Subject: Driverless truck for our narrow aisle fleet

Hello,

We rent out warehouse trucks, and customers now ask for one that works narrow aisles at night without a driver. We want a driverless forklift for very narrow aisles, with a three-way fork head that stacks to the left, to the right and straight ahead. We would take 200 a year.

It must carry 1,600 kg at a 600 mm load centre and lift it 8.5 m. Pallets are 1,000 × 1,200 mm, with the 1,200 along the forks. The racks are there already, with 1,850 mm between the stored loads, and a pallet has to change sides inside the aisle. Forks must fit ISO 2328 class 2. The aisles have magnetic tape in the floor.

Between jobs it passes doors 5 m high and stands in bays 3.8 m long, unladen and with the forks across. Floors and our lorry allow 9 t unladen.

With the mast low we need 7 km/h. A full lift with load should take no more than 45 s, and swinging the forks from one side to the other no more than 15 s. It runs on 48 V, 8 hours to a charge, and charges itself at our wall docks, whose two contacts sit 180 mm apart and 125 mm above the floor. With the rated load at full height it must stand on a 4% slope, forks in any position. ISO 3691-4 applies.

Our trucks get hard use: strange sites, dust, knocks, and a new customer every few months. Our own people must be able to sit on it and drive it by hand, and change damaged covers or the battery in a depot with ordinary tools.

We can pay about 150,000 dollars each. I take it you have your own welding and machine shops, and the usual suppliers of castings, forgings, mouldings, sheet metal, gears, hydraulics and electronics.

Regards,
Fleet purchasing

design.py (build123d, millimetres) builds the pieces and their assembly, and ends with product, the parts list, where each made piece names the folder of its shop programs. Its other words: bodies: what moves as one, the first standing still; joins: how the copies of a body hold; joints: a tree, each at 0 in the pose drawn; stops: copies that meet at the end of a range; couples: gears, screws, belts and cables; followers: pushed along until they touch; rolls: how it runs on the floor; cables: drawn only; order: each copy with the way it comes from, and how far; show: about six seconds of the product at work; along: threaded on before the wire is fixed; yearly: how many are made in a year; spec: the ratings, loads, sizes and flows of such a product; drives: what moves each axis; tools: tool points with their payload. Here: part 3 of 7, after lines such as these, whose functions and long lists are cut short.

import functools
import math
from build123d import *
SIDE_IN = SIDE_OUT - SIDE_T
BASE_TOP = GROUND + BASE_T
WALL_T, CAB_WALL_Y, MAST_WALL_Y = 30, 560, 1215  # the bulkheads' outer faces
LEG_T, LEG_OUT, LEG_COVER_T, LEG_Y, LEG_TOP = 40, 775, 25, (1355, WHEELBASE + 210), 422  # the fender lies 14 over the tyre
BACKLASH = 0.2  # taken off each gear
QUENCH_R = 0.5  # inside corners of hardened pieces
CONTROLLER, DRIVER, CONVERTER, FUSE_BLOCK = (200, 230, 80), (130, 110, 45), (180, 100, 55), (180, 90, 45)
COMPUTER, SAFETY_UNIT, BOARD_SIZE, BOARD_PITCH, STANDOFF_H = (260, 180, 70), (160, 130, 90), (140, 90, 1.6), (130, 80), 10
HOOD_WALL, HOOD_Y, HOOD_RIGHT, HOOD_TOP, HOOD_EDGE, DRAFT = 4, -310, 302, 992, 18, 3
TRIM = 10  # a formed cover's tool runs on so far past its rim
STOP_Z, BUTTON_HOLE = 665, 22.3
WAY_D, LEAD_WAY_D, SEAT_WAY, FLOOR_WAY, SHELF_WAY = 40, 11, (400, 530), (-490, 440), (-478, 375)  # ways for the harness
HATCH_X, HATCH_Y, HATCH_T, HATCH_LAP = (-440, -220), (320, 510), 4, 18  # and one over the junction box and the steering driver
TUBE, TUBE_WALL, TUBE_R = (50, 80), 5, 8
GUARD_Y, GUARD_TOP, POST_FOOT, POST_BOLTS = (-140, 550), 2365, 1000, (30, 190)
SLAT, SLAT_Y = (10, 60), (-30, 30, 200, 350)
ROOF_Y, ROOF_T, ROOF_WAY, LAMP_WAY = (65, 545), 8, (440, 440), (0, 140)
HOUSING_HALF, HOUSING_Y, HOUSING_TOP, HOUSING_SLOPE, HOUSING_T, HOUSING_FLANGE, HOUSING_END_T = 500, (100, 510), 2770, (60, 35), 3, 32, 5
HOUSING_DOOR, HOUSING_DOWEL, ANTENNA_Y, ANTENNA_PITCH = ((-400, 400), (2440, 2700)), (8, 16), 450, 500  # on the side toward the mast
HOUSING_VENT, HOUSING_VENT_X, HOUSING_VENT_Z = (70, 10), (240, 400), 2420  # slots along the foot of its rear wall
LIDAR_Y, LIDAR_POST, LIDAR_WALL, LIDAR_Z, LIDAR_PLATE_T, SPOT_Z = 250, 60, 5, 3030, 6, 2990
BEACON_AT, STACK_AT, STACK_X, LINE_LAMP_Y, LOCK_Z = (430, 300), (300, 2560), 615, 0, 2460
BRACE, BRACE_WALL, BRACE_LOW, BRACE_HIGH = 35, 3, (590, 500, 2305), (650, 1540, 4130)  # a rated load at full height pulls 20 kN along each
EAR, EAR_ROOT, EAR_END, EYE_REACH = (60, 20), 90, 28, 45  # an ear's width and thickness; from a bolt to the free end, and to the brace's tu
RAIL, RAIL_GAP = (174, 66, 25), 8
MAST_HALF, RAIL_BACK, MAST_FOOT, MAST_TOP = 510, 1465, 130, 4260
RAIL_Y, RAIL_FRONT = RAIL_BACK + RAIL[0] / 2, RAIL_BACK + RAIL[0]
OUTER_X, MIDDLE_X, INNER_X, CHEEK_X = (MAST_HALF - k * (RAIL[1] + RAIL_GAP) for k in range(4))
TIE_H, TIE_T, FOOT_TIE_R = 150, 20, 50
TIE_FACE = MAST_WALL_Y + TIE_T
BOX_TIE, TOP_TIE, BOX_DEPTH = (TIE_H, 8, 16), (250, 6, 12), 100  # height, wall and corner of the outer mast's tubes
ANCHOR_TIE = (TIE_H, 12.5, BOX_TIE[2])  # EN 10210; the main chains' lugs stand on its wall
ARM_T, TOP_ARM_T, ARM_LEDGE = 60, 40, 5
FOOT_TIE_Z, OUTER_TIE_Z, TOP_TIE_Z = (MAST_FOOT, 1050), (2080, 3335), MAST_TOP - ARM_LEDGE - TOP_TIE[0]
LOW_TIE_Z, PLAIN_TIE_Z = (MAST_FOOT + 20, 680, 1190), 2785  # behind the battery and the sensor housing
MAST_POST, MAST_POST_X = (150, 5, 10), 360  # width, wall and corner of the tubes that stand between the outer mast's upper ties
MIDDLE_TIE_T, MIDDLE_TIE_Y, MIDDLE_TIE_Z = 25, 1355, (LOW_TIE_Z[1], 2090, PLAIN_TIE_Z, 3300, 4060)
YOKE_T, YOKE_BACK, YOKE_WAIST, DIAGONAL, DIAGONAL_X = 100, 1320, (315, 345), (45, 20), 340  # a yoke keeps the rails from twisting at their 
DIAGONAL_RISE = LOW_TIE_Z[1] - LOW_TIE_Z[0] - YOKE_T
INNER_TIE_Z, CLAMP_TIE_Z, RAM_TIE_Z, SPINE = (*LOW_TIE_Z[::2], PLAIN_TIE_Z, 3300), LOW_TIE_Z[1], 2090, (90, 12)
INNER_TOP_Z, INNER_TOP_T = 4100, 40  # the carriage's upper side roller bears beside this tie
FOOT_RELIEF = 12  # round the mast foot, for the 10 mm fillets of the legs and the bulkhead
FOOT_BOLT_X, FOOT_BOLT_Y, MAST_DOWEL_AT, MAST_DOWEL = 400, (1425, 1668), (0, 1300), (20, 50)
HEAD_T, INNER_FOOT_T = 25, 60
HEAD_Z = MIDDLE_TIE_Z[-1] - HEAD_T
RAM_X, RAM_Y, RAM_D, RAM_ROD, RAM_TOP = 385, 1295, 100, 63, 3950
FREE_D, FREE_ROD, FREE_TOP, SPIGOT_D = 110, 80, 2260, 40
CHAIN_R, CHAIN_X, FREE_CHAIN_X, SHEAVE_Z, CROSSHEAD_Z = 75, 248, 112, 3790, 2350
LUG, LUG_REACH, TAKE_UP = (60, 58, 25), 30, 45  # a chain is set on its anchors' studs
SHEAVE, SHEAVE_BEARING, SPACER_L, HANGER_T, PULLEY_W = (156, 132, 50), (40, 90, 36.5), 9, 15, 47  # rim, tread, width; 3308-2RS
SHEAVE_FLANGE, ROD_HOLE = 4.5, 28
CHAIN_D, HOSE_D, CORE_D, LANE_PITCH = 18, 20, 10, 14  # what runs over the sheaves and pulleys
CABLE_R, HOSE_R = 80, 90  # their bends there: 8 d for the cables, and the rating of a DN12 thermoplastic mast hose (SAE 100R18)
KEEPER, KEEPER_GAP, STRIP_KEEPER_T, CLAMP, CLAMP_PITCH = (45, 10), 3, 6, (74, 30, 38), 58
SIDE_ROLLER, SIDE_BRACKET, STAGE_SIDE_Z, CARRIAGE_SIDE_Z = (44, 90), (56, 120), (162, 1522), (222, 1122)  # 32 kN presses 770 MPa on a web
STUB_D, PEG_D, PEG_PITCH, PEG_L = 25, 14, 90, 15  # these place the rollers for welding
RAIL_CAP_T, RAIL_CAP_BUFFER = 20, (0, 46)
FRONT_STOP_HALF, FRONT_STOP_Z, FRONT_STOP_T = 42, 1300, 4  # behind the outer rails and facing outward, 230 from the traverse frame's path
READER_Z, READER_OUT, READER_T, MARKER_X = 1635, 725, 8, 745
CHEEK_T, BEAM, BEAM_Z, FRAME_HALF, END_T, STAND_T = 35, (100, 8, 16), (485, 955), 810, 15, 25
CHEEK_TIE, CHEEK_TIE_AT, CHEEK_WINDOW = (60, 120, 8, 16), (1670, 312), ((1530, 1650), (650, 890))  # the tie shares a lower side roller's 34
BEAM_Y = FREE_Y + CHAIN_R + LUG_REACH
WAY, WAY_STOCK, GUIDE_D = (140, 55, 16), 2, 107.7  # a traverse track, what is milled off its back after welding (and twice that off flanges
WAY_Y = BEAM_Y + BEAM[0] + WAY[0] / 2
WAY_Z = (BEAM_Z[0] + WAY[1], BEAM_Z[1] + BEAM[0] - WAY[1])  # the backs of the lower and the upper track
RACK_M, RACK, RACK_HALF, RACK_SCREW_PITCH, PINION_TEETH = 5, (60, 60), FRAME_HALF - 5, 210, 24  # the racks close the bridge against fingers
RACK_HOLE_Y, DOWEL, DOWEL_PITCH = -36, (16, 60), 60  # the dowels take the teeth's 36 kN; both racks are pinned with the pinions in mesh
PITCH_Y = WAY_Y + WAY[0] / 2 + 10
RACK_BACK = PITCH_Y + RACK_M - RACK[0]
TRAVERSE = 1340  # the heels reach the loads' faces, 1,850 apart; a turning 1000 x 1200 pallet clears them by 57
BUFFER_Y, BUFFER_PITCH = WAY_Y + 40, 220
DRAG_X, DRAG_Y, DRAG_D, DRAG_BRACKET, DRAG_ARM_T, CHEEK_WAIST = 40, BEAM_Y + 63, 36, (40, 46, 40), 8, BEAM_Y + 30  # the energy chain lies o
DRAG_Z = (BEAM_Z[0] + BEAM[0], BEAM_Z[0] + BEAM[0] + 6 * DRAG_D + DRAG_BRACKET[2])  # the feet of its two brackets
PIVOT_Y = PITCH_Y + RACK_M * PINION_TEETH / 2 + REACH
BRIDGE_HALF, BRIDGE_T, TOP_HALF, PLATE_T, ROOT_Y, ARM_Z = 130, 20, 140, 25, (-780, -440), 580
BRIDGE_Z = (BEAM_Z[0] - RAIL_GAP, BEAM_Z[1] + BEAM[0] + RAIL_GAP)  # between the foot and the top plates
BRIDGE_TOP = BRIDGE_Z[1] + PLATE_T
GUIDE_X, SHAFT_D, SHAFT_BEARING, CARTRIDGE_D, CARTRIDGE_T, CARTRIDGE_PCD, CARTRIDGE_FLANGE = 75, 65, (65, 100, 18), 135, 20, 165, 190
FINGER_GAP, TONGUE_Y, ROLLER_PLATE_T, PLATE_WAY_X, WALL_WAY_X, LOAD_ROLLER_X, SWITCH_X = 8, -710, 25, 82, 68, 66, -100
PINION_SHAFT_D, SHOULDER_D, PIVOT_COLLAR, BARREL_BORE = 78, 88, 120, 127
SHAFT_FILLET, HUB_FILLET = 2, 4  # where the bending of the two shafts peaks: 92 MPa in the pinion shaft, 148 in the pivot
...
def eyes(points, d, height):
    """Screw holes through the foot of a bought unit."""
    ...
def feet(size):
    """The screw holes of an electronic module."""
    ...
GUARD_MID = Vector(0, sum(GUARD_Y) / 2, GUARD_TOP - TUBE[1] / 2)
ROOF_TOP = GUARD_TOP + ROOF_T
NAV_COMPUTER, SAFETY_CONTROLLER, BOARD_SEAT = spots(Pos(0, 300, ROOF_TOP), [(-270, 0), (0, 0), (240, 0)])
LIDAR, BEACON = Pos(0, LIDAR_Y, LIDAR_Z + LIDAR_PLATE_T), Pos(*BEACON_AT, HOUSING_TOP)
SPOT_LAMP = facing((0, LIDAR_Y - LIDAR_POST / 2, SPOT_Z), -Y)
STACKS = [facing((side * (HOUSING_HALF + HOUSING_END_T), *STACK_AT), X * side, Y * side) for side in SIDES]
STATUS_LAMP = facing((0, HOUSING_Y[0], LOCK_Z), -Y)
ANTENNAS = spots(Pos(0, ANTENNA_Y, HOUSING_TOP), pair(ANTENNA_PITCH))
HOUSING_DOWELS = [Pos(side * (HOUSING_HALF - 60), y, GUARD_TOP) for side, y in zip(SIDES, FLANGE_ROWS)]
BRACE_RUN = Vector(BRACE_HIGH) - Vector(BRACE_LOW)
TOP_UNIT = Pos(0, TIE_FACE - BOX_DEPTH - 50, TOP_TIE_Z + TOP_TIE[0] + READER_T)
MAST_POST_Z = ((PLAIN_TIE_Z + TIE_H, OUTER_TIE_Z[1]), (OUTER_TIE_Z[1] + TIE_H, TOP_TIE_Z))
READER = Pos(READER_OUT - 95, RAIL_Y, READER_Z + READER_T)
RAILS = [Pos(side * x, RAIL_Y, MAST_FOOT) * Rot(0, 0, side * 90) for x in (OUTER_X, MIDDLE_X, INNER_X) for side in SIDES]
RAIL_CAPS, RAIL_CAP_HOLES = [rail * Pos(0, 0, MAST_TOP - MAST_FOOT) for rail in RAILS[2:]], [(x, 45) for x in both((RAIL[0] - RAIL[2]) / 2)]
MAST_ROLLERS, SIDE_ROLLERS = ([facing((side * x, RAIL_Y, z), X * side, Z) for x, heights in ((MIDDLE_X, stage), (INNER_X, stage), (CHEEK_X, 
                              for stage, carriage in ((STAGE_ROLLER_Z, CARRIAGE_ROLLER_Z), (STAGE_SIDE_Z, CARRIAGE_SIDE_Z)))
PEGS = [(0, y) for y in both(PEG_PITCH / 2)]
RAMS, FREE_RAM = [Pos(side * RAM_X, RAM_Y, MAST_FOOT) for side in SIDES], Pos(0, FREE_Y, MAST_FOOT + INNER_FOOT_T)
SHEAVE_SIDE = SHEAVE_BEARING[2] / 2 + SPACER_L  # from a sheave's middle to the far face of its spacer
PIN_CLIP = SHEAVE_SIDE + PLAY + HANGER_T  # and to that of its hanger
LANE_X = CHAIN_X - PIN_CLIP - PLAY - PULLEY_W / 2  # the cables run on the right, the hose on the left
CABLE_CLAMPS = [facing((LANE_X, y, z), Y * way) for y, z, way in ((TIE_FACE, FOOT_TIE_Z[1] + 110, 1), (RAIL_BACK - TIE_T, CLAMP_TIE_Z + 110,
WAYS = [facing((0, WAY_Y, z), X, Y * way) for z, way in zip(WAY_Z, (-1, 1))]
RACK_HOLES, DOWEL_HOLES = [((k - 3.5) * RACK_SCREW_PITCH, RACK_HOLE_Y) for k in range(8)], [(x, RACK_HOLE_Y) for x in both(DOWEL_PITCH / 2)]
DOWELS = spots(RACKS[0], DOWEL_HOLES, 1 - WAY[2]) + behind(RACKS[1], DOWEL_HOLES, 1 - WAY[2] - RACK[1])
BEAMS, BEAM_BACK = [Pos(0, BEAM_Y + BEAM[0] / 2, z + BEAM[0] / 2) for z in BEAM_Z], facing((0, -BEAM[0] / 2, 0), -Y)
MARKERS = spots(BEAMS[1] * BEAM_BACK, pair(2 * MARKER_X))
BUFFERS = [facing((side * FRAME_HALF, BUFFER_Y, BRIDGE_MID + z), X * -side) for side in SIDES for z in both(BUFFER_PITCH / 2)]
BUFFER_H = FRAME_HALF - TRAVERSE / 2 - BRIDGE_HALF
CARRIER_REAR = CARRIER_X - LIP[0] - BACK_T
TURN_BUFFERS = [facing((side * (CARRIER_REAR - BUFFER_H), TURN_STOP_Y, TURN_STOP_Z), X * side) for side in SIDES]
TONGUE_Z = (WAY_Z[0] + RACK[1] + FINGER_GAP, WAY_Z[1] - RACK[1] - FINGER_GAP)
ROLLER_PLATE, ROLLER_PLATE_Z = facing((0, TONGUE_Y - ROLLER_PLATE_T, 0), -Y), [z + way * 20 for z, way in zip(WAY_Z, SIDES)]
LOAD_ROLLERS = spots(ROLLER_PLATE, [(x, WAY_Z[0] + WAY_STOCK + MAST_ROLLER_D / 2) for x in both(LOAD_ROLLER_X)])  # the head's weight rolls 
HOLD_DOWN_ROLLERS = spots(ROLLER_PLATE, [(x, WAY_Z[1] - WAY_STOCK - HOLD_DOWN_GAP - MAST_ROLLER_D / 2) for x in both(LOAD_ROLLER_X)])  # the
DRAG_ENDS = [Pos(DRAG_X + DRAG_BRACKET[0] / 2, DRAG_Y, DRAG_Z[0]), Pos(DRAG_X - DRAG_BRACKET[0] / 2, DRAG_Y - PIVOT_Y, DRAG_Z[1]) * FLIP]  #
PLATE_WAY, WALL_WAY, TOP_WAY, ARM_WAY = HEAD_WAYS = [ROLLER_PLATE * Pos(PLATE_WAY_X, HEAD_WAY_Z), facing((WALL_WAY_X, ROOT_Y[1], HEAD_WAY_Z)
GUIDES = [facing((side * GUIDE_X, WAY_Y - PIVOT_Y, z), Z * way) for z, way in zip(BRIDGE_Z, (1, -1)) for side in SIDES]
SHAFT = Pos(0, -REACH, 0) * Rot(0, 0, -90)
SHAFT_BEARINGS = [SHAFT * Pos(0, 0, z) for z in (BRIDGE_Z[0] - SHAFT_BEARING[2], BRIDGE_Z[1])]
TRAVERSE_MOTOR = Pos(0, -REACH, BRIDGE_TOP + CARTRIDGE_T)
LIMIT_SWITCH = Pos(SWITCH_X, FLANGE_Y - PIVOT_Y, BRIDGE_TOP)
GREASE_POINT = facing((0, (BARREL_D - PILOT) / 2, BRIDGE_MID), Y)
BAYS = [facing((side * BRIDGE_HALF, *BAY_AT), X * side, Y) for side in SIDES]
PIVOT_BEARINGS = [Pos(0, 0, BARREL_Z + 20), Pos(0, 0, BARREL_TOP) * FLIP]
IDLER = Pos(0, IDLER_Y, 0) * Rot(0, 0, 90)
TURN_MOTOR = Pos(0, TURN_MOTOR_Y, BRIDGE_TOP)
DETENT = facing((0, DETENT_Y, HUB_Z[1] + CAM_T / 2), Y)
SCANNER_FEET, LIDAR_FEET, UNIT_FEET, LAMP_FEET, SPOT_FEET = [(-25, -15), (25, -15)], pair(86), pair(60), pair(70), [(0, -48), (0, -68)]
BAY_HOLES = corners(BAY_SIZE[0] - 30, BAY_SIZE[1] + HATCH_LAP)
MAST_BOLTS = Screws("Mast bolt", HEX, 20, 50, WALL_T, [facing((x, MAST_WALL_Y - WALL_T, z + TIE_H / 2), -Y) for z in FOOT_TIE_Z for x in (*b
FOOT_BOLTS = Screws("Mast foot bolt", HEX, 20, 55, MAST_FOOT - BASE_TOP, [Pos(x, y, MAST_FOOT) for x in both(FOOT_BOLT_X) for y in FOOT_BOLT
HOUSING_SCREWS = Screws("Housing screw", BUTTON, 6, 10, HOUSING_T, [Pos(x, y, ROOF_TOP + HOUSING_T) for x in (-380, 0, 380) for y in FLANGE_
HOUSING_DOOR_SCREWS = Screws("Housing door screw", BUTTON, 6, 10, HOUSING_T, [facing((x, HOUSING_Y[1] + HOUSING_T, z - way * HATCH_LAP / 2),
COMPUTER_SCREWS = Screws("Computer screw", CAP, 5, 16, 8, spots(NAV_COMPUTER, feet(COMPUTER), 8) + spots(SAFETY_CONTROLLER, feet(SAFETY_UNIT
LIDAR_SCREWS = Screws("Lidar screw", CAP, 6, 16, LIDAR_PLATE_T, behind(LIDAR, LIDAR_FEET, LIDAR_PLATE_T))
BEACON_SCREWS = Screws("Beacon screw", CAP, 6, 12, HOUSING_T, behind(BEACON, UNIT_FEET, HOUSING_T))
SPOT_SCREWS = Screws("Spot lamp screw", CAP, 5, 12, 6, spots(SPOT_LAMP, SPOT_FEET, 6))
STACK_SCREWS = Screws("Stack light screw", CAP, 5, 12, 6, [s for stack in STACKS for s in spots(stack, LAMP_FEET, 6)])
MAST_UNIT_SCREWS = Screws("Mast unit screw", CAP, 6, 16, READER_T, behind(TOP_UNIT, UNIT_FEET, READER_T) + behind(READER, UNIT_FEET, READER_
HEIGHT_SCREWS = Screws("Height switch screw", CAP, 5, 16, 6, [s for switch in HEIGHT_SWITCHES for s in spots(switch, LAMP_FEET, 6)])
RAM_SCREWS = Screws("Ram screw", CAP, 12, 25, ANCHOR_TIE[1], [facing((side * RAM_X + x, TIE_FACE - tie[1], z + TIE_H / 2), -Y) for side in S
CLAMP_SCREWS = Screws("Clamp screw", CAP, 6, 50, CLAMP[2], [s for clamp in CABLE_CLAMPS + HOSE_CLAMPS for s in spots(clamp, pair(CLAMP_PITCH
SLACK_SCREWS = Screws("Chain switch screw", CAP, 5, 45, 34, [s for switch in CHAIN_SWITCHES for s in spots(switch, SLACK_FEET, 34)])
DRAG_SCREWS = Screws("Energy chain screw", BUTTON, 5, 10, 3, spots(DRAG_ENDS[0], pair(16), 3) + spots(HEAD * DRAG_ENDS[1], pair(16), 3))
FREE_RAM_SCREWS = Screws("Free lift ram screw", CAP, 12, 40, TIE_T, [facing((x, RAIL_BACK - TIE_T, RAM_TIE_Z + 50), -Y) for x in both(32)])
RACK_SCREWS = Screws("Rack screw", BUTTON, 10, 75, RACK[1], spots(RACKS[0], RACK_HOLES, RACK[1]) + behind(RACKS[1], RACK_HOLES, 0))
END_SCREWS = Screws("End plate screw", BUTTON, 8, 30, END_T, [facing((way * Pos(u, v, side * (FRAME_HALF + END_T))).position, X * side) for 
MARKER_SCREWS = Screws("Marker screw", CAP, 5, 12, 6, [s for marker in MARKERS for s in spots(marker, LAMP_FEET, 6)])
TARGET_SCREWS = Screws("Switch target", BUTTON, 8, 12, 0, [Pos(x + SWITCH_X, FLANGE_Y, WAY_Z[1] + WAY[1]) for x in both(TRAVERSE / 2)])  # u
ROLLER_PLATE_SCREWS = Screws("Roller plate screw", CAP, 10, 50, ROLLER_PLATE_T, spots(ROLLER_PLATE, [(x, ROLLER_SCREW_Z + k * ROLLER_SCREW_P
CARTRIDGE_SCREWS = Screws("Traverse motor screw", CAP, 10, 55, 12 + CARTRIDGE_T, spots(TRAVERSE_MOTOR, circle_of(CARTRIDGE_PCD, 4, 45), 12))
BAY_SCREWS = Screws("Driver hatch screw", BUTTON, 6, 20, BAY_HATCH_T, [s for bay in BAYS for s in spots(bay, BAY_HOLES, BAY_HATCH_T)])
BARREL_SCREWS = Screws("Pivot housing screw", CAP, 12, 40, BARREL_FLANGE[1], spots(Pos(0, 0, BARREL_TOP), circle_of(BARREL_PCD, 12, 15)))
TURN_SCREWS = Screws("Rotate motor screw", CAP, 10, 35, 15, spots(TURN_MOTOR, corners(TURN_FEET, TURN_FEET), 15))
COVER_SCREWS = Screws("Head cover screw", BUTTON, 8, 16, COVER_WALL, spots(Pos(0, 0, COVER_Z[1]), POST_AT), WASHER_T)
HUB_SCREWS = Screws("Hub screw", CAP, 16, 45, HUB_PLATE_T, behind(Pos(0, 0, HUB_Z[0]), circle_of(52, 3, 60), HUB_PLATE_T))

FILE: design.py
def guard_beam(length, lamp_z):
    """Mitred at both ends; the outer face, on +x, is tapped for a lamp or the camera."""
    x = TUBE[0] / 2
    with BuildPart() as part:
        extrude(tube_section(Plane.XY, *TUBE, TUBE_WALL, TUBE_R), length / 2, both=True)
        extrude(figure(Plane.XZ, [(x, -length / 2), (x, length / 2), (-x, length / 2 - 2 * x), (-x, 2 * x - length / 2)]), TUBE[1], both=True, mode=COMMON)
        drum([facing((x, 0, lamp_z + u), X) for u, _ in LAMP_FEET], 5, 0, -2 * TUBE_WALL, CUT)
        drum(facing((0, 0, lamp_z), X), LEAD_WAY_D, *both(TUBE[0]), CUT)  # its lead
    return part.part


def make_guard_cross_beam():
    return guard_beam(2 * SIDE_IN, 0)


def make_guard_side_beam():
    return guard_beam(GUARD_Y[1] - GUARD_Y[0], LINE_LAMP_Y - GUARD_MID.Y)


def make_guard_slat():
    with BuildPart() as part:
        block(both(SIDE_IN - TUBE[0]), both(SLAT[0] / 2), both(SLAT[1] / 2))
    return part.part


def ear(reach):
    width, t = EAR
    with BuildPart() as part:
        extrude(figure(Plane.XY, [(-reach, -EAR_ROOT / 2), (EAR_END, -width / 2, 25), (EAR_END, width / 2, 25), (-reach, EAR_ROOT / 2)]), -t)
        drum(HERE, FITTED_D, 0, -t, CUT)
    return part.part


def make_guard_ear():
    return ear(BRACE_LOW[0] - SIDE_IN)


def make_mast_ear():
    return ear(BRACE_HIGH[0] - MAST_HALF)


def make_mast_brace():
    with BuildPart() as part:
        extrude(tube_section(top_view(EYE_REACH), BRACE, BRACE, BRACE_WALL, 2 * BRACE_WALL), BRACE_RUN.length - 2 * EYE_REACH)
        drum(facing((0, 0, 2 * EYE_REACH), -X), VENT_D, 0, BRACE, CUT)
    return part.part


def make_brace_eye():
    with BuildPart() as part:
        block(both(BRACE / 2), both(BRACE / 2), (-EAR_END, EYE_REACH))
        drum(facing((0, 0, 0), X), FITTED_D, *both(BRACE), CUT)
    return part.part


def make_roof_plate():
    with BuildPart() as part:
        extrude(panel(top_view(GUARD_TOP), both(SIDE_IN - 20), ROOF_Y, 10), ROOF_T)
        drum(spots(Pos(0, 0, ROOF_TOP), [ROOF_WAY, LAMP_WAY]), WAY_D, 0, -ROOF_T, CUT)  # the harness, and the leads to the guard's lamps
        drum(spots(BOARD_SEAT, corners(*BOARD_PITCH)), 3, 0, -ROOF_T, CUT)
        drum(HOUSING_DOWELS, HOUSING_DOWEL[0], 0, ROOF_T, CUT)  # they bring the lidar back to where it was calibrated
        tap_through(ROOF_T, HOUSING_SCREWS, COMPUTER_SCREWS)
    return part.part


HOUSING_RIDGE = [(HOUSING_Y[1], HOUSING_TOP), (HOUSING_Y[0] + HOUSING_SLOPE[0], HOUSING_TOP), (HOUSING_Y[0], HOUSING_TOP - HOUSING_SLOPE[1])]


def make_sensor_housing():
    (back, front), z = HOUSING_Y, ROOF_TOP + HOUSING_T
    with BuildPart() as part:
        extrude(bent(side_view(0), [(front + HOUSING_FLANGE, z), (front, z), *HOUSING_RIDGE, (back, z), (back - HOUSING_FLANGE, z)], HOUSING_T, HOUSING_T), HOUSING_HALF, both=True)
        drum([Pos(0, LIDAR_Y, HOUSING_TOP), BEACON, STATUS_LAMP, *ANTENNAS], BUTTON_HOLE, 0, -HOUSING_T, CUT)
        extrude(panel(rear_view(front), *HOUSING_DOOR, 15), HOUSING_T, mode=CUT)
        with BuildSketch(rear_view(back)):
            with Locations(*[(side * x, HOUSING_VENT_Z) for side in SIDES for x in HOUSING_VENT_X]):
                SlotOverall(*HOUSING_VENT)
        extrude(amount=-HOUSING_T, mode=CUT)
        drum(HOUSING_DOWELS, HOUSING_DOWEL[0] + 0.1, 0, HOUSING_DOWEL[1], CUT)
        clear(HOUSING_SCREWS, BEACON_SCREWS)
        tap_through(HOUSING_T, HOUSING_DOOR_SCREWS)
    return part.part


def make_housing_door():
    with BuildPart() as part:
        extrude(panel(rear_view(HOUSING_Y[1]), *[(a - HATCH_LAP, b + HATCH_LAP) for a, b in HOUSING_DOOR], 15), -HOUSING_T)
        clear(HOUSING_DOOR_SCREWS)
    return part.part


def make_housing_end():
    with BuildPart() as part:
        extrude(figure(side_view(HOUSING_HALF), [(HOUSING_Y[0], ROOF_TOP), (HOUSING_Y[1], ROOF_TOP), *[(*p, 2 * HOUSING_T) for p in HOUSING_RIDGE]]), HOUSING_END_T)
        drum(STACKS[0], LEAD_WAY_D, 0, -HOUSING_END_T, CUT)
        tap_through(HOUSING_END_T, STACK_SCREWS)
    return part.part


def make_lidar_post():
    with BuildPart() as part:
        extrude(tube_section(Plane((0, LIDAR_Y, HOUSING_TOP)), LIDAR_POST, LIDAR_POST, LIDAR_WALL, 2 * LIDAR_WALL), LIDAR_Z - HOUSING_TOP)
        drum(SPOT_LAMP, LEAD_WAY_D, 0, -8, CUT)
        tap_through(LIDAR_WALL, SPOT_SCREWS)
    return part.part


def make_lidar_plate():
    with BuildPart() as part:
        drum(LIDAR, 110, 0, -LIDAR_PLATE_T)
        drum(LIDAR, BUTTON_HOLE, 0, -LIDAR_PLATE_T, CUT)
        clear(LIDAR_SCREWS)
    return part.part


def make_lamp_board():
    with BuildPart() as part:
        extrude(panel(Plane.XY, both(BOARD_SIZE[0] / 2), both(BOARD_SIZE[1] / 2), 3), BOARD_SIZE[2])
        drum(spots(HERE, corners(*BOARD_PITCH)), 3.2, 0, BOARD_SIZE[2], CUT)
    return part.part


# ======== Mast


def make_mast_rail():
    with BuildPart() as part:
        extrude(channel_section(*RAIL), MAST_TOP - MAST_FOOT)  # a hot-rolled mast channel; its web is as thick as its flanges
    return part.part


def roller_seats(radial, lateral, thickness):
    drum(radial, STUB_D, 0, -thickness, CUT)
    drum([peg for place in lateral for peg in spots(place, PEGS)], PEG_D, 0, -thickness, CUT)


def make_stage_rail():
    """The same channel, drilled for its rollers and its cap."""
    local, ends = RAILS[2].inverse(), spots(Pos(0, 0, MAST_TOP - MAST_FOOT), RAIL_CAP_HOLES)
    with BuildPart() as part:
        add(make_mast_rail())
        roller_seats([local * place for place in MAST_ROLLERS[:2]], [local * place for place in SIDE_ROLLERS[:2]], RAIL[2])
        drum(ends, 12, 0, -29, CUT)
        drum(ends, 12 - PITCH[12], 0, -34, CUT)
    return part.part


def make_rail_cap():
    """Keeps the next stage, or the carriage, from running out of the top."""
    with BuildPart() as part:
        extrude(panel(Plane.XY, both(RAIL[0] / 2), (0, RAIL[1]), 5), RAIL_CAP_T)
        eyes(RAIL_CAP_HOLES, 12, RAIL_CAP_T)
        sockets([RAIL_CAP_BUFFER], 8, RAIL_CAP_T)
    return part.part

def make_mast_foot():
    half, front, toe = SIDE_IN - LEG_T - FOOT_RELIEF, RAIL_FRONT + 15, FOOT_BOLT_Y[1] + 30
    right = [(half, MAST_WALL_Y + FOOT_RELIEF, 15), (half, front, 15), (FOOT_BOLT_X + 40, front, 10), (FOOT_BOLT_X + 40, toe, 20), (FOOT_BOLT_X - 40, toe, 20), (FOOT_BOLT_X - 40, front, 10)]
    with BuildPart() as part:
        extrude(figure(top_view(BASE_TOP), right + [(-x, y, r) for x, y, r in right[::-1]]), MAST_FOOT - BASE_TOP)
        drum(RAMS, SPIGOT_D + 0.5, 0, BASE_TOP - MAST_FOOT, CUT)
        with BuildSketch(top_view(BASE_TOP)):
            with Locations(MAST_DOWEL_AT):
                SlotOverall(2 * MAST_DOWEL[0], MAST_DOWEL[0] + PLAY, rotation=90)  # the dowel centres the mast, the bulkhead squares it
        extrude(amount=MAST_FOOT - BASE_TOP, mode=CUT)
        clear(FOOT_BOLTS)
        tap(HEIGHT_SCREWS)
    return part.part


def bent_tie(z):
    """One of the two ties that are bolted to the bulkhead."""
    with BuildPart() as part:
        extrude(bent(top_view(z), [(-OUTER_X, RAIL_BACK), (-OUTER_X, MAST_WALL_Y), (OUTER_X, MAST_WALL_Y), (OUTER_X, RAIL_BACK)], TIE_T, FOOT_TIE_R), TIE_H)
        tap_through(TIE_T, MAST_BOLTS, CLAMP_SCREWS)
    return part.part


def make_foot_tie():
    return bent_tie(FOOT_TIE_Z[0])


def make_waist_tie():
    return bent_tie(FOOT_TIE_Z[1])


def box_tie(z, size, arm):
    height, wall, r = size
    with BuildPart() as part:
        extrude(tube_section(Plane((0, TIE_FACE - BOX_DEPTH / 2, z + height / 2), Y, X), BOX_DEPTH, height, wall, r), OUTER_X - arm, both=True)
        drum(RAM_SCREWS.places, 22, 1, BOX_DEPTH, CUT)  # the screws go in through the rear wall
        clear(RAM_SCREWS)
        tap_through(wall, SLACK_SCREWS)
    return part.part


def make_outer_tie():
    return box_tie(OUTER_TIE_Z[0], BOX_TIE, ARM_T)


def make_plain_tie():
    return box_tie(PLAIN_TIE_Z, BOX_TIE, ARM_T)


def make_anchor_tie():
    return box_tie(OUTER_TIE_Z[1], ANCHOR_TIE, ARM_T)


def make_top_tie():
    return box_tie(TOP_TIE_Z, TOP_TIE, TOP_ARM_T)


def tie_arm(thickness, height):
    """It closes the tube's end and reaches forward to the rail."""
    with BuildPart() as part:
        block(both(thickness / 2), (TIE_FACE - BOX_DEPTH - ARM_LEDGE, RAIL_BACK), (-ARM_LEDGE, height + ARM_LEDGE))
    return part.part


def make_tie_arm():
    return tie_arm(ARM_T, TIE_H)


def make_top_tie_arm():
    return tie_arm(TOP_ARM_T, TOP_TIE[0])


def mast_post(low, high):
    width, wall, r = MAST_POST
    with BuildPart() as part:
        extrude(tube_section(Plane.XY, width, BOX_DEPTH, wall, r), high - low)
        drum(facing((0, 0, 40), Y), VENT_D, 0, BOX_DEPTH, CUT)
    return part.part


def make_lower_mast_post():
    return mast_post(*MAST_POST_Z[0])


def make_upper_mast_post():
    return mast_post(*MAST_POST_Z[1])


def make_middle_yoke():
    """A tie and its arms in one: it steps back for the chains' lugs, and forward round the rams."""
    front, knee, nose = MIDDLE_TIE_Y + MIDDLE_TIE_T, CHAIN_X + LUG[0] / 2 + RAIL_GAP, RAIL_BACK - TIE_T - RAIL_GAP
    right = [(YOKE_WAIST[0], YOKE_BACK, 20), (YOKE_WAIST[1], MIDDLE_TIE_Y, 20), (MIDDLE_X, MIDDLE_TIE_Y, 10), (MIDDLE_X, RAIL_BACK), (MIDDLE_X - ARM_T, RAIL_BACK),
             (MIDDLE_X - ARM_T, nose, 10), (knee, nose, 10), (knee, front, 10)]
    with BuildPart() as part:
        extrude(figure(Plane.XY, right + [(-x, *rest) for x, *rest in right[::-1]]), YOKE_T)
    return part.part


def make_middle_diagonal():
    width, t = DIAGONAL
    half = round(width / 2 / math.sin(math.atan2(DIAGONAL_RISE, 2 * DIAGONAL_X)))
    with BuildPart() as part:
        extrude(figure(Plane.XZ, [(-DIAGONAL_X - half, 0), (half - DIAGONAL_X, 0), (DIAGONAL_X + half, DIAGONAL_RISE), (DIAGONAL_X - half, DIAGONAL_RISE)]), t / 2, both=True)
    return part.part


def make_middle_tie():
    with BuildPart() as part:
        block(both(MIDDLE_X), (MIDDLE_TIE_Y, MIDDLE_TIE_Y + MIDDLE_TIE_T), (0, TIE_H))
    return part.part


def make_middle_tie_arm():
    with BuildPart() as part:
        block(both(ARM_T / 2), (MIDDLE_TIE_Y + MIDDLE_TIE_T, RAIL_BACK), (0, TIE_H))
    return part.part


def inner_tie(z=0):
    block(both(INNER_X), (RAIL_BACK - TIE_T, RAIL_BACK), (z, z + TIE_H))


def make_inner_tie():
    with BuildPart() as part:
        inner_tie()
    return part.part


def make_inner_top_tie():
    with BuildPart() as part:
        block(both(INNER_X), (RAIL_BACK - INNER_TOP_T, RAIL_BACK), (INNER_TOP_Z, INNER_TOP_Z + TIE_H))
    return part.part


def make_clamp_tie():
    with BuildPart() as part:
        inner_tie(CLAMP_TIE_Z)
        tap_through(TIE_T, CLAMP_SCREWS)
    return part.part


def make_ram_tie():
    with BuildPart() as part:
        inner_tie()
        drum([Pos(0, 0, -RAM_TIE_Z) * place for place in FREE_RAM_SCREWS.places], CLEARANCE[12], 0, -TIE_T, CUT)
    return part.part


def make_mast_spine():
    with BuildPart() as part:
        block(both(SPINE[0] / 2), (RAIL_BACK, RAIL_BACK + SPINE[1]), (RAM_TIE_Z + TIE_H - 50, INNER_TOP_Z + TIE_H - 20))
    return part.part


def make_inner_foot():
    with BuildPart() as part:
        extrude(panel(top_view(MAST_FOOT), both(INNER_X - RAIL[1]), (RAIL_BACK, RAIL_FRONT)), INNER_FOOT_T)
        drum(FREE_RAM, SPIGOT_D + 0.5, 0, -INNER_FOOT_T, CUT)
    return part.part


def make_mast_head():
    with BuildPart() as part:
        extrude(panel(top_view(HEAD_Z), both(MIDDLE_X), (RAM_Y - RAM_D / 2, MIDDLE_TIE_Y + MIDDLE_TIE_T), 10), HEAD_T)
        drum([Pos(side * RAM_X, RAM_Y, HEAD_Z) for side in SIDES], ROD_HOLE, 0, HEAD_T, CUT)
    return part.part


def make_sheave_hanger():
    drop, r = HEAD_Z - SHEAVE_Z, 42
    with BuildPart() as part:
        extrude(figure(Plane.XY, [(-r, -r, r - 1), (r, -r, r - 1), (r, drop), (-2 * r, drop)]), HANGER_T)
        drum(HERE, SHEAVE_BEARING[0], 0, HANGER_T, CUT)
    return part.part


CHAIN_KEEP, HOSE_KEEP = CHAIN_R + CHAIN_D / 2 + KEEPER_GAP, HOSE_R + HOSE_D / 2 + KEEPER_GAP  # from a sheave's axis to its keeper


def keeper(clearance):
    """Hangs from the mast head, too close over a sheave for a slack line to leave it."""
    with BuildPart() as part:
        block(both(KEEPER[0] / 2), both(KEEPER[1] / 2), (clearance, HEAD_Z - SHEAVE_Z))
    return part.part


def make_chain_keeper():
    return keeper(CHAIN_KEEP)


def make_hose_keeper():
    return keeper(HOSE_KEEP)


def make_crosshead_keeper():
    """Under the rod's nut; it reaches over both sheaves and the cable pulley."""
    left, right, seat = -FREE_CHAIN_X - SHEAVE[2] / 2, LANE_X + PULLEY_W / 2, 55
    path = [(left, CHAIN_KEEP), (-seat, CHAIN_KEEP), (-seat, CROSSHEAD_FLAT), (seat, CROSSHEAD_FLAT), (seat, CHAIN_KEEP), (right, CHAIN_KEEP)]
    with BuildPart() as part:
        extrude(bent(rear_view(0), path, STRIP_KEEPER_T, STRIP_KEEPER_T + 2), 25, both=True)
        drum(HERE, CLEARANCE[24], 0, CHAIN_KEEP, CUT)
    return part.part


def make_stop_bracket():
    with BuildPart() as part:
        extrude(panel(Plane.XY, both(FRONT_STOP_HALF), both(FRONT_STOP_HALF), 4), -FRONT_STOP_T)
        drum(HERE, BUTTON_HOLE, 0, -FRONT_STOP_T, CUT)
    return part.part


def make_chain_lug():
    with BuildPart() as part:
        extrude(figure(Plane.XY, [(-LUG[0] / 2, -LUG_REACH), (LUG[0] / 2, -LUG_REACH), *[(side * LUG[0] / 2, LUG[1] - LUG_REACH, 20) for side in SIDES]]), -LUG[2])
        drum(HERE, CLEARANCE[20], 0, -LUG[2], CUT)
    return part.part


def make_top_sensor_bracket():
    with BuildPart() as part:
        extrude(panel(Plane(TOP_UNIT), both(55), (-55, 110), 12), -READER_T)
        drum(TOP_UNIT, 14, 0, -READER_T, CUT)
        clear(MAST_UNIT_SCREWS)
    return part.part


def make_reader_bracket():
    with BuildPart() as part:
        extrude(figure(top_view(READER_Z), [(MAST_HALF, RAIL_Y - 60), (READER_OUT, RAIL_Y - 50, 15), (READER_OUT, RAIL_Y + 50, 15), (MAST_HALF, RAIL_Y + 60)]), READER_T)
        drum(READER, 14, 0, -READER_T, CUT)
        clear(MAST_UNIT_SCREWS)
    return part.part


def make_chain_sheave():
    (rim, tread, width), (_, outside, length) = SHEAVE, SHEAVE_BEARING
    w, lane, seat, shoulder = width / 2, width / 2 - SHEAVE_FLANGE, outside - SEATED, outside - 10
    with BuildPart() as part:
        revolve(profile((shoulder, -w, 1), (rim, -w, 1), (rim, -lane), (tread, -lane), (tread, lane), (rim, lane), (rim, w, 1), (seat, w, 1), *groove(seat, length / 2)[::-1], (seat, -length / 2), (shoulder, -length / 2)), Axis.Z)
    return part.part


def pulley(radius, d, lanes):
    """A lane for each line of diameter d."""
    tread, rim = 2 * radius - d, 2 * radius + d
    flanks = [p for z in lanes for a, b in [both(d / 2 + 0.5)] for p in ((rim, z + a), (tread, z + a), (tread, z + b), (rim, z + b))]
    with BuildPart() as part:
        revolve(profile((40.3, 0, 0.5), (rim, 0, 0.5), *flanks, (rim, PULLEY_W, 0.5), (40.3, PULLEY_W, 0.5)), Axis.Z)
    return part.part


LANES = (-LANE_PITCH, 0, LANE_PITCH)


def make_cable_pulley():
    return pulley(CABLE_R, CORE_D, [PULLEY_W / 2 + lane for lane in LANES])


def make_hose_pulley():
    return pulley(HOSE_R, HOSE_D, [PULLEY_W / 2])


def make_sheave_spacer():
    with BuildPart() as part:
        revolve(sleeve(40.2, 50, 0, SPACER_L), Axis.Z)
    return part.part


CROSSHEAD_CLIPS = (LANE_X + PULLEY_W / 2 + PLAY, FREE_CHAIN_X + SHEAVE_SIDE + PLAY)  # the right end carries the cable pulley too
CROSSHEAD_D, CROSSHEAD_FLAT, CROSSHEAD_BODY = 80, 30, FREE_CHAIN_X - SHEAVE[2] / 2 - 6


def make_sheave_pin():
    d, head = SHEAVE_BEARING[0], -PIN_CLIP - PULLEY_W - 2 * PLAY
    with BuildPart() as part:
        revolve(profile((0, head - 8), (52, head - 8, 1), (52, head), (d + PRESS, head), (d + PRESS, HANGER_T - PIN_CLIP), (d, HANGER_T - PIN_CLIP), *groove(d, PIN_CLIP), (d, PIN_CLIP + 7, 1), (0, PIN_CLIP + 7)), Axis.Z)
    return part.part


def make_crosshead():
    d, seat = SHEAVE_BEARING[0], FREE_CHAIN_X - SHEAVE_BEARING[2] / 2
    right, left = ([(CROSSHEAD_D, CROSSHEAD_BODY, 1), (50, CROSSHEAD_BODY), (50, seat), (d, seat), *groove(d, clip), (d, clip + 7, 1), (0, clip + 7)] for clip in CROSSHEAD_CLIPS)
    with BuildPart() as part:
        revolve(profile(*[(p[0], -p[1], *p[2:]) for p in left[::-1]], *right), Axis.Z)
        for side in SIDES:  # flats for the rod and its nut
            block(both(CROSSHEAD_D), (side * CROSSHEAD_FLAT, side * CROSSHEAD_D), both(seat), mode=CUT)
        drum(facing((0, 0, 0), Y), CLEARANCE[24], *both(CROSSHEAD_D), CUT)
    return part.part


# ======== Traverse frame


def make_carriage_cheek():
    (low, high), size = BEAM_Z, BEAM[0]
    foot, top, back, front = MAST_FOOT + INNER_FOOT_T, CARRIAGE_SIDE_Z[1] + 38, RAIL_BACK + 20, BEAM_Y + size - 20
    notches = [(front, low), (BEAM_Y, low, 12), (BEAM_Y, low + size, 12), (CHEEK_WAIST, low + size), (CHEEK_WAIST, high - 70, 30), (front, high - 15), (front, high), (BEAM_Y, high, 12), (BEAM_Y, high + size, 12), (front, high + size)]
    chin = (CHEEK_TIE_AT[0] + CHEEK_TIE[0] / 2 + 15, CHEEK_TIE_AT[1] - CHEEK_TIE[1] / 2 - 15, 20)  # room for the tie's weld
    with BuildPart() as part:
        extrude(figure(side_view(CHEEK_X - CHEEK_T), [(back, foot, 10), (RAIL_FRONT - 10, foot, 15), chin, (front, low - 60, 30), *notches, (front, high + size + 30, 20), (BEAM_Y, top, 30), (back, top, 10)]), CHEEK_T)
        extrude(panel(side_view(CHEEK_X - CHEEK_T), *CHEEK_WINDOW, 40), CHEEK_T, mode=CUT)
        roller_seats(MAST_ROLLERS[8:10], SIDE_ROLLERS[8:10], CHEEK_T)
    return part.part


def make_cheek_tie():
    """It passes in front of the free lift ram and behind the draw wire."""
    middle = Vector(0, *CHEEK_TIE_AT)
    with BuildPart() as part:
        extrude(tube_section(Plane(middle, Y, X), *CHEEK_TIE), CHEEK_X - CHEEK_T, both=True)
        drum(facing(middle, Y), VENT_D, 0, CHEEK_TIE[0], CUT)
    return part.part


def traverse_beam(k):
    extrude(tube_section(Plane(BEAMS[k].position, Y, X), BEAM[0], BEAM[0], *BEAM[1:]), FRAME_HALF, both=True)


def make_lower_beam():
    with BuildPart() as part:
        traverse_beam(0)
        tap_through(BEAM[1], SLACK_SCREWS, DRAG_SCREWS)
    return part.part


def make_upper_beam():
    with BuildPart() as part:
        traverse_beam(1)
        drum(BEAMS[1] * BEAM_BACK, BUTTON_HOLE, 0, -2 * BEAM[1], CUT)  # for the marker lamps' leads
        drum(MARKERS, LEAD_WAY_D, 0, -2 * BEAM[1], CUT)
        tap_through(BEAM[1], MARKER_SCREWS)
    return part.part


def make_clamp_stand():
    """Stands on the lower beam; the cables pass between its legs."""
    foot, half, way = DRAG_Z[0] - CABLE_CLAMPS[3].position.Z, CLAMP[0] / 2 + 1, PULLEY_W / 2
    outline = [(-half, foot), (-way, foot), (-way, -45, 8), (way, -45, 8), (way, foot), (half, foot), (half, CLAMP[1] / 2, 5), (-half, CLAMP[1] / 2, 5)]
    with BuildPart() as part:
        extrude(figure(Plane(CABLE_CLAMPS[3]), outline), -STAND_T)
        tap_through(STAND_T, CLAMP_SCREWS)
    return part.part


def traverse_track(k):
    """The lower (0) or the upper (1) track, each tapped for its rack and the end plates; the rack lies against a shoulder."""
    with BuildPart() as part:
        extrude(Plane(WAYS[k]) * channel_section(*WAY), FRAME_HALF, both=True)
        block(both(FRAME_HALF), (WAY_Y - WAY[0] / 2, RACK_BACK), (WAY_Z[k], WAY_Z[k] + SIDES[k] * WAY_STOCK))
        tap_through(WAY[2], RACK_SCREWS)
        drum(DOWELS, DOWEL[0], -WAY[2], WAY[2], CUT)
        tap(END_SCREWS, TARGET_SCREWS)
    return part.part


def make_lower_track():
    return traverse_track(0)


def make_upper_track():
    return traverse_track(1)


RACK_PITCH = math.pi * RACK_M
RACK_GAPS = [x for k in range(-10, 100) if abs(x := k * RACK_PITCH - TRAVERSE / 2) < RACK_HALF - RACK_PITCH / 2]


def make_rack():
    half, lean, root = RACK_PITCH / 4 + BACKLASH / 2, math.tan(math.radians(20)), 1.25 * RACK_M
    gap = figure(Plane.XY, [(root * lean - half, -root, QUENCH_R), (half - root * lean, -root, QUENCH_R), (half + root * lean, root), (-half - root * lean, root)])
    with BuildPart() as part:
        block(both(RACK_HALF), (RACK_M - RACK[0], RACK_M), (0, RACK[1]))
        with BuildSketch():
            with Locations(*[(x, 0) for x in RACK_GAPS]):
                add(gap)
        extrude(amount=RACK[1], mode=CUT)
        eyes(RACK_HOLES, 10, RACK[1])
        drum(spots(HERE, DOWEL_HOLES), DOWEL[0], 0, RACK[1], CUT)
    return part.part


def make_end_plate():
    low, high, front = BEAM_Z[0], BEAM_Z[1] + BEAM[0], WAY_Y + WAY[0] / 2 + 8
    with BuildPart() as part:
        extrude(panel(side_view(FRAME_HALF), (BEAM_Y, front), (low, high), 10), END_T)
        extrude(panel(side_view(FRAME_HALF), (BEAM_Y + 35, BUFFER_Y - 60), (low + 140, high - 140), 30), END_T, mode=CUT)
        drum(BUFFERS[:2], 8, 0, -END_T, CUT)
        clear(END_SCREWS)
    return part.part


# ======== Bridge

ROOT_HOLES, ARM_HOLES = ([(x, y) for x in both(95) for y in rows] for rows in ((-620, -540), (-340, -125)))


def make_bridge_side():
    """Its back follows the tracks and racks closer than a finger; the tongue between them meets the buffers."""
    (low, high), track, rack = BRIDGE_Z, WAY_Y + WAY[0] / 2 + FINGER_GAP - PIVOT_Y, PITCH_Y + RACK_M + FINGER_GAP - PIVOT_Y
    lower = [(TONGUE_Y, TONGUE_Z[0]), (rack, TONGUE_Z[0], 5), (rack, WAY_Z[0] - FINGER_GAP, 5), (track, WAY_Z[0] - FINGER_GAP), (track, low)]
    upper = [(y, low + high - z, *radius) for y, z, *radius in lower[::-1]]
    with BuildPart() as part:
        extrude(figure(side_view(BRIDGE_HALF - BRIDGE_T), [*lower, (ROOT_Y[1], low), (ROOT_Y[1], ARM_Z + BRIDGE_T), (-40, ARM_Z + BRIDGE_T), (-40, high), *upper]), BRIDGE_T)
        extrude(panel(Plane(BAYS[0]), *[both(size / 2) for size in BAY_SIZE], 12), -BRIDGE_T, mode=CUT)
        tap(ROLLER_PLATE_SCREWS)
        tap_through(BRIDGE_T, BAY_SCREWS)
    return part.part


def make_driver_hatch():
    with BuildPart() as part:
        extrude(panel(Plane.XY, *[both(size / 2 + HATCH_LAP) for size in BAY_SIZE], 12), BAY_HATCH_T)
        eyes(BAY_HOLES, 6, BAY_HATCH_T)
        sockets(feet(DRIVER), 5, BAY_HATCH_T)
    return part.part


def make_roller_plate():
    """Carries the load and the hold-down rollers, and closes the back of the bridge."""
    with BuildPart() as part:
        extrude(panel(rear_view(TONGUE_Y), both(BRIDGE_HALF - PLAY), ROLLER_PLATE_Z, 6), ROLLER_PLATE_T)
        drum(PLATE_WAY, WAY_D, 0, -ROLLER_PLATE_T, CUT)
        drum(LOAD_ROLLERS + HOLD_DOWN_ROLLERS, STUB_D, 0, -ROLLER_PLATE_T, CUT)
        clear(ROLLER_PLATE_SCREWS)
    return part.part


def make_energy_chain_arm():
    with BuildPart() as part:
        extrude(panel(Plane(DRAG_ENDS[1]), both(25), (DRAG_Y - PIVOT_Y - ROLLER_PLATE.position.Y, DRAG_BRACKET[1] / 2), 3), -DRAG_ARM_T)
        drum(spots(DRAG_ENDS[1], pair(16)), 5, 0, -DRAG_ARM_T, CUT)
    return part.part


def make_bridge_wall():
    with BuildPart() as part:
        extrude(panel(rear_view(ROOT_Y[1]), both(BRIDGE_HALF - BRIDGE_T), BRIDGE_Z), BRIDGE_T)
        drum(WALL_WAY, WAY_D, 0, -BRIDGE_T, CUT)  # the energy chain's cables
    return part.part


def make_bridge_foot():
    z = BRIDGE_Z[0] - PLATE_T
    with BuildPart() as part:
        extrude(panel(top_view(z), both(BRIDGE_HALF + 5), (ROOT_Y[0], ROOT_Y[1] + 10), 20), PLATE_T)
        drum(SHAFT, SHOULDER_D, z, BRIDGE_Z[0], CUT)
        drum(SHAFT_BEARINGS[0], SHAFT_BEARING[1] - SEATED, 0, SHAFT_BEARING[2], CUT)
        drum(GUIDES[:2], 24.2, 0, -PLATE_T, CUT)
        tooling_holes(ROOT_HOLES, z, PLATE_T)
    return part.part


def make_bridge_root_plate():
    with BuildPart() as part:
        extrude(figure(top_view(BRIDGE_Z[1]), [(-TOP_HALF, ROOT_Y[0], 45), (TOP_HALF, ROOT_Y[0], 45), (TOP_HALF, ROOT_Y[1]), (-TOP_HALF, ROOT_Y[1])]), PLATE_T)
        drum(SHAFT, CARTRIDGE_D, BRIDGE_Z[1], BRIDGE_TOP, CUT)
        drum(GUIDES[2:], 24.2, 0, -PLATE_T, CUT)
        drum(LIMIT_SWITCH, 12, 0, -PLATE_T, CUT)
        tap_through(PLATE_T, CARTRIDGE_SCREWS)
        tooling_holes(ROOT_HOLES, BRIDGE_Z[1], PLATE_T)
    return part.part


def nosed(z, half, back):
    """A plate's outline from back to a round nose about the pivot."""
    with BuildSketch(top_view(z)) as sketch:
        Circle(half)
        Rectangle(2 * half, -back, align=(Align.CENTER, Align.MAX))
    return sketch.sketch

def make_gear_plate():
    with BuildPart() as part:
        extrude(nosed(BRIDGE_Z[1], TOP_HALF, ROOT_Y[1]), PLATE_T)
        drum(HERE, BARREL_D, BRIDGE_Z[1], BRIDGE_TOP, CUT)
        drum(IDLER, IDLER_BOSS[2] + PLAY, BRIDGE_Z[1], BRIDGE_TOP, CUT)
        drum(TURN_MOTOR, TURN_MOTOR_D, 0, -PLATE_T, CUT)
        drum(TOP_WAY, WAY_D, 0, -PLATE_T, CUT)  # leads
        tap_through(PLATE_T, BARREL_SCREWS, TURN_SCREWS)
        tooling_holes(ARM_HOLES, BRIDGE_Z[1], PLATE_T)
    return part.part


def make_idler_boss():
    d, length, spigot = IDLER_BOSS
    with BuildPart() as part:
        revolve(profile((IDLER_SEAT_D, -length, 0.5), (d, -length, 1), (d, -PLATE_T), (spigot, -PLATE_T), (spigot, 0, 1), (IDLER_SEAT_D, 0, 0.5)), Axis.Z)
    return part.part


def make_bridge_floor():
    with BuildPart() as part:
        extrude(nosed(ARM_Z, BRIDGE_HALF + 5, ROOT_Y[1]), BRIDGE_T)
        drum(HERE, BARREL_D, ARM_Z, ARM_Z + BRIDGE_T, CUT)
        drum(ARM_WAY, WAY_D, 0, -BRIDGE_T, CUT)  # the pallet switch's lead
        tooling_holes(ARM_HOLES, ARM_Z, BRIDGE_T)
    return part.part


def make_detent_block():
    with BuildPart() as part:
        extrude(panel(rear_view(DETENT_Y + 10), both(30), (HUB_Z[1] - 18, ARM_Z), 0), PLATE_T)
        drum(DETENT, 24, 10, -PLATE_T, CUT)
    return part.part


def make_turn_stop():
    """The carrier's back meets one of its buffers at each end of the turn."""
    reach, low = CARRIER_REAR - BUFFER_H, TURN_STOP_Z - 25
    right = [(reach - 50, ARM_Z - 40, 25), (reach - 50, low, 10), (reach, low, 5), (reach, TURN_STOP_Z + 40, 20), (BRIDGE_HALF - 5, ARM_Z)]
    with BuildPart() as part:
        extrude(figure(rear_view(TURN_STOP_Y + TURN_STOP_T / 2), right + [(-x, *rest) for x, *rest in right[::-1]]), TURN_STOP_T)
        drum(TURN_BUFFERS, 8, 0, -16, CUT)
        drum(TURN_BUFFERS, 8 - PITCH[8], 0, -20, CUT)
    return part.part


def make_cover_post():
    top = COVER_Z[1] - COVER_WALL - BRIDGE_TOP
    with BuildPart() as part:
        drum(HERE, POST_D, 0, top)
        drum(HERE, 8, top, top - 16, CUT)
        drum(HERE, 8 - PITCH[8], top, top - 20, CUT)
    return part.part


def cover_form(inset, down=0):
    half = TOP_HALF + 3 + COVER_WALL - inset + down * math.tan(math.radians(DRAFT))
    back = ROOT_Y[0] + TOP_HALF - half
    with BuildSketch(top_view(COVER_Z[0] - down)) as rim:
        add(nosed(0, half, back))
        fillet(rim.vertices().group_by(Axis.Y)[0], 45 + half - TOP_HALF)
    with BuildPart() as form:
        extrude(rim.sketch, COVER_Z[1] - COVER_Z[0] + down - inset, taper=DRAFT)
        fillet(form.edges().group_by(Axis.Z)[-1], 32 - inset)
    return form.part


def make_head_cover():
    with BuildPart() as part:
        add(cover_form(0))
        add(cover_form(COVER_WALL, TRIM), mode=CUT)
        clear(COVER_SCREWS)
    return part.part


PINION_L = WAY_Z[0] + RACK[1] - BRIDGE_Z[0]
SHAFT_TOP, SHAFT_END_D = TRAVERSE_MOTOR.position.Z + 95, 45
SHAFT_KEYS = [("pinion", SHAFT_D, BRIDGE_Z[0] + PINION_L / 2), ("pinion", SHAFT_D, BRIDGE_Z[1] - PINION_L / 2), ("motor", SHAFT_END_D, SHAFT_TOP - 45)]


def make_pinion_shaft():
    (low, high), w, seat = BRIDGE_Z, SHAFT_BEARING[2], SHAFT_D + SEATED
    with BuildPart() as part:
        revolve(profile((0, low - w), (seat, low - w, 1), (seat, low + PINION_L), (PINION_SHAFT_D, low + PINION_L), (PINION_SHAFT_D, high - PINION_L), (seat, high - PINION_L),
                        (seat, high + w + 2, 1), (SHAFT_END_D, high + w + 2), (SHAFT_END_D, SHAFT_TOP, 1), (0, SHAFT_TOP)), Axis.Z)
        round_shoulders(part, seat, low + PINION_L, high - PINION_L, r=SHAFT_FILLET)
        for key in SHAFT_KEYS:
            extrude(key_plan(*key), 20, mode=CUT)
        for key in SHAFT_KEYS[:2]:  # each pinion has two keys
            extrude(Rot(0, 0, 180) * key_plan(*key), 20, mode=CUT)
    return part.part


def make_traverse_pinion():
    bore, hub, (boss, step), ease = SHAFT_D, 96, (84, 3), SHAFT_FILLET + 0.5
    with BuildPart() as part:
        drum(HERE, hub, step, PINION_L)
        drum(HERE, boss, 0, step)  # bears on the inner ring alone
        round_shoulders(part, boss, step)
        extrude(teeth(RACK_M, PINION_TEETH, PINION_L - RACK[1]), RACK[1])
        round_shoulders(part, hub, PINION_L - RACK[1])
        revolve(profile((0, 0), (bore + 1, 0), (bore, 0.5), (bore, PINION_L - ease), (bore + 2 * ease, PINION_L), (0, PINION_L)), Axis.Z, mode=CUT)
        keyway("pinion", SHAFT_D, (0, PINION_L), twin=True)
    return part.part


def make_bearing_cartridge():
    seat, w, d = SHAFT_BEARING[1] - SEATED, SHAFT_BEARING[2], CARTRIDGE_D - PILOT
    with BuildPart() as part:
        revolve(profile((seat, -PLATE_T, 1), (d, -PLATE_T, 1), (d, 0), (CARTRIDGE_FLANGE, 0), (CARTRIDGE_FLANGE, CARTRIDGE_T, 1), (SHOULDER_D, CARTRIDGE_T, 1), (SHOULDER_D, w - PLATE_T), (seat, w - PLATE_T)), Axis.Z)
        eyes(circle_of(CARTRIDGE_PCD, 4, 45), 10, CARTRIDGE_T)
    return part.part


def make_pivot_housing():
    seat, upper, flange, d = PIVOT_BEARING[1] - SEATED, UPPER_BEARING[1] - SEATED, BARREL_FLANGE[0], BARREL_D - PILOT
    low, high = PIVOT_BEARINGS[0].position.Z + PIVOT_BEARING[2], BARREL_TOP - UPPER_BEARING[2]
    with BuildPart() as part:
        revolve(profile((seat, BARREL_Z, 1), (d, BARREL_Z, 2), (d, BRIDGE_TOP), (flange, BRIDGE_TOP), (flange, BARREL_TOP, 1), (upper, BARREL_TOP, 1), (upper, high), (BARREL_BORE, high), (BARREL_BORE, low), (seat, low)), Axis.Z)
        clear(BARREL_SCREWS)
        drum(GREASE_POINT, 6, 1, -BARREL_D / 4, CUT)
    return part.part


GEAR_TOP, GEAR_HUB_Z = GEAR_Z + GEAR_W, (BARREL_TOP, BARREL_TOP + GEAR_HUB_L)
PIVOT_TOP = GEAR_HUB_Z[1] + 20
NUT_THREAD_Z, PIVOT_NUT = (GEAR_HUB_Z[1] - 2, PIVOT_TOP), (98, 18)
PIVOT_KEYS = [("hub", PIVOT_D, sum(HUB_Z) / 2), ("gear", GEAR_SEAT, BARREL_TOP + KEYS["gear"][2] / 2 + 1)]


def make_pivot_shaft():
    """The lower cone is pressed on over its own width only; the upper one slides, so that the nut can set both."""
    hub, seat, body, upper = PIVOT_D - RUN, PIVOT_BEARING[0] + SEATED, PIVOT_BEARING[0] - 1, UPPER_BEARING[0] - SLIP
    foot, under, collar, neck = HUB_Z[0], HUB_Z[1] + PLAY, PIVOT_BEARINGS[0].position.Z, BARREL_TOP - UPPER_BEARING[2] - 8
    (thread, pitch), end, past = NUT_THREAD, NUT_THREAD_Z[0], collar + PIVOT_BEARING[2] + 2
    with BuildPart() as part:
        revolve(profile((0, foot), (hub, foot, 1.5), (hub, under), (PIVOT_COLLAR, under, 1.5), (PIVOT_COLLAR, collar, 1), (seat, collar), (seat, past), (body, past + 3), (body, neck, 2), (upper, neck),
                        (upper, BARREL_TOP - 3, 1), (GEAR_SEAT - SLIP, BARREL_TOP - 3), (GEAR_SEAT - SLIP, end - 5, 1), (thread - 1.5 * pitch, end - 5), (thread - 1.5 * pitch, end), (thread, end),
                        (thread, PIVOT_TOP, 1.5), (0, PIVOT_TOP)), Axis.Z)
        round_shoulders(part, hub, under, r=HUB_FILLET)
        round_shoulders(part, seat, collar, r=SHAFT_FILLET)
        for key in PIVOT_KEYS:
            extrude(key_plan(*key), 30, mode=CUT)
        extrude(Rot(0, 0, 180) * key_plan(*PIVOT_KEYS[1]), 30, mode=CUT)  # the gear has two keys
        tap(HUB_SCREWS)
    return part.part
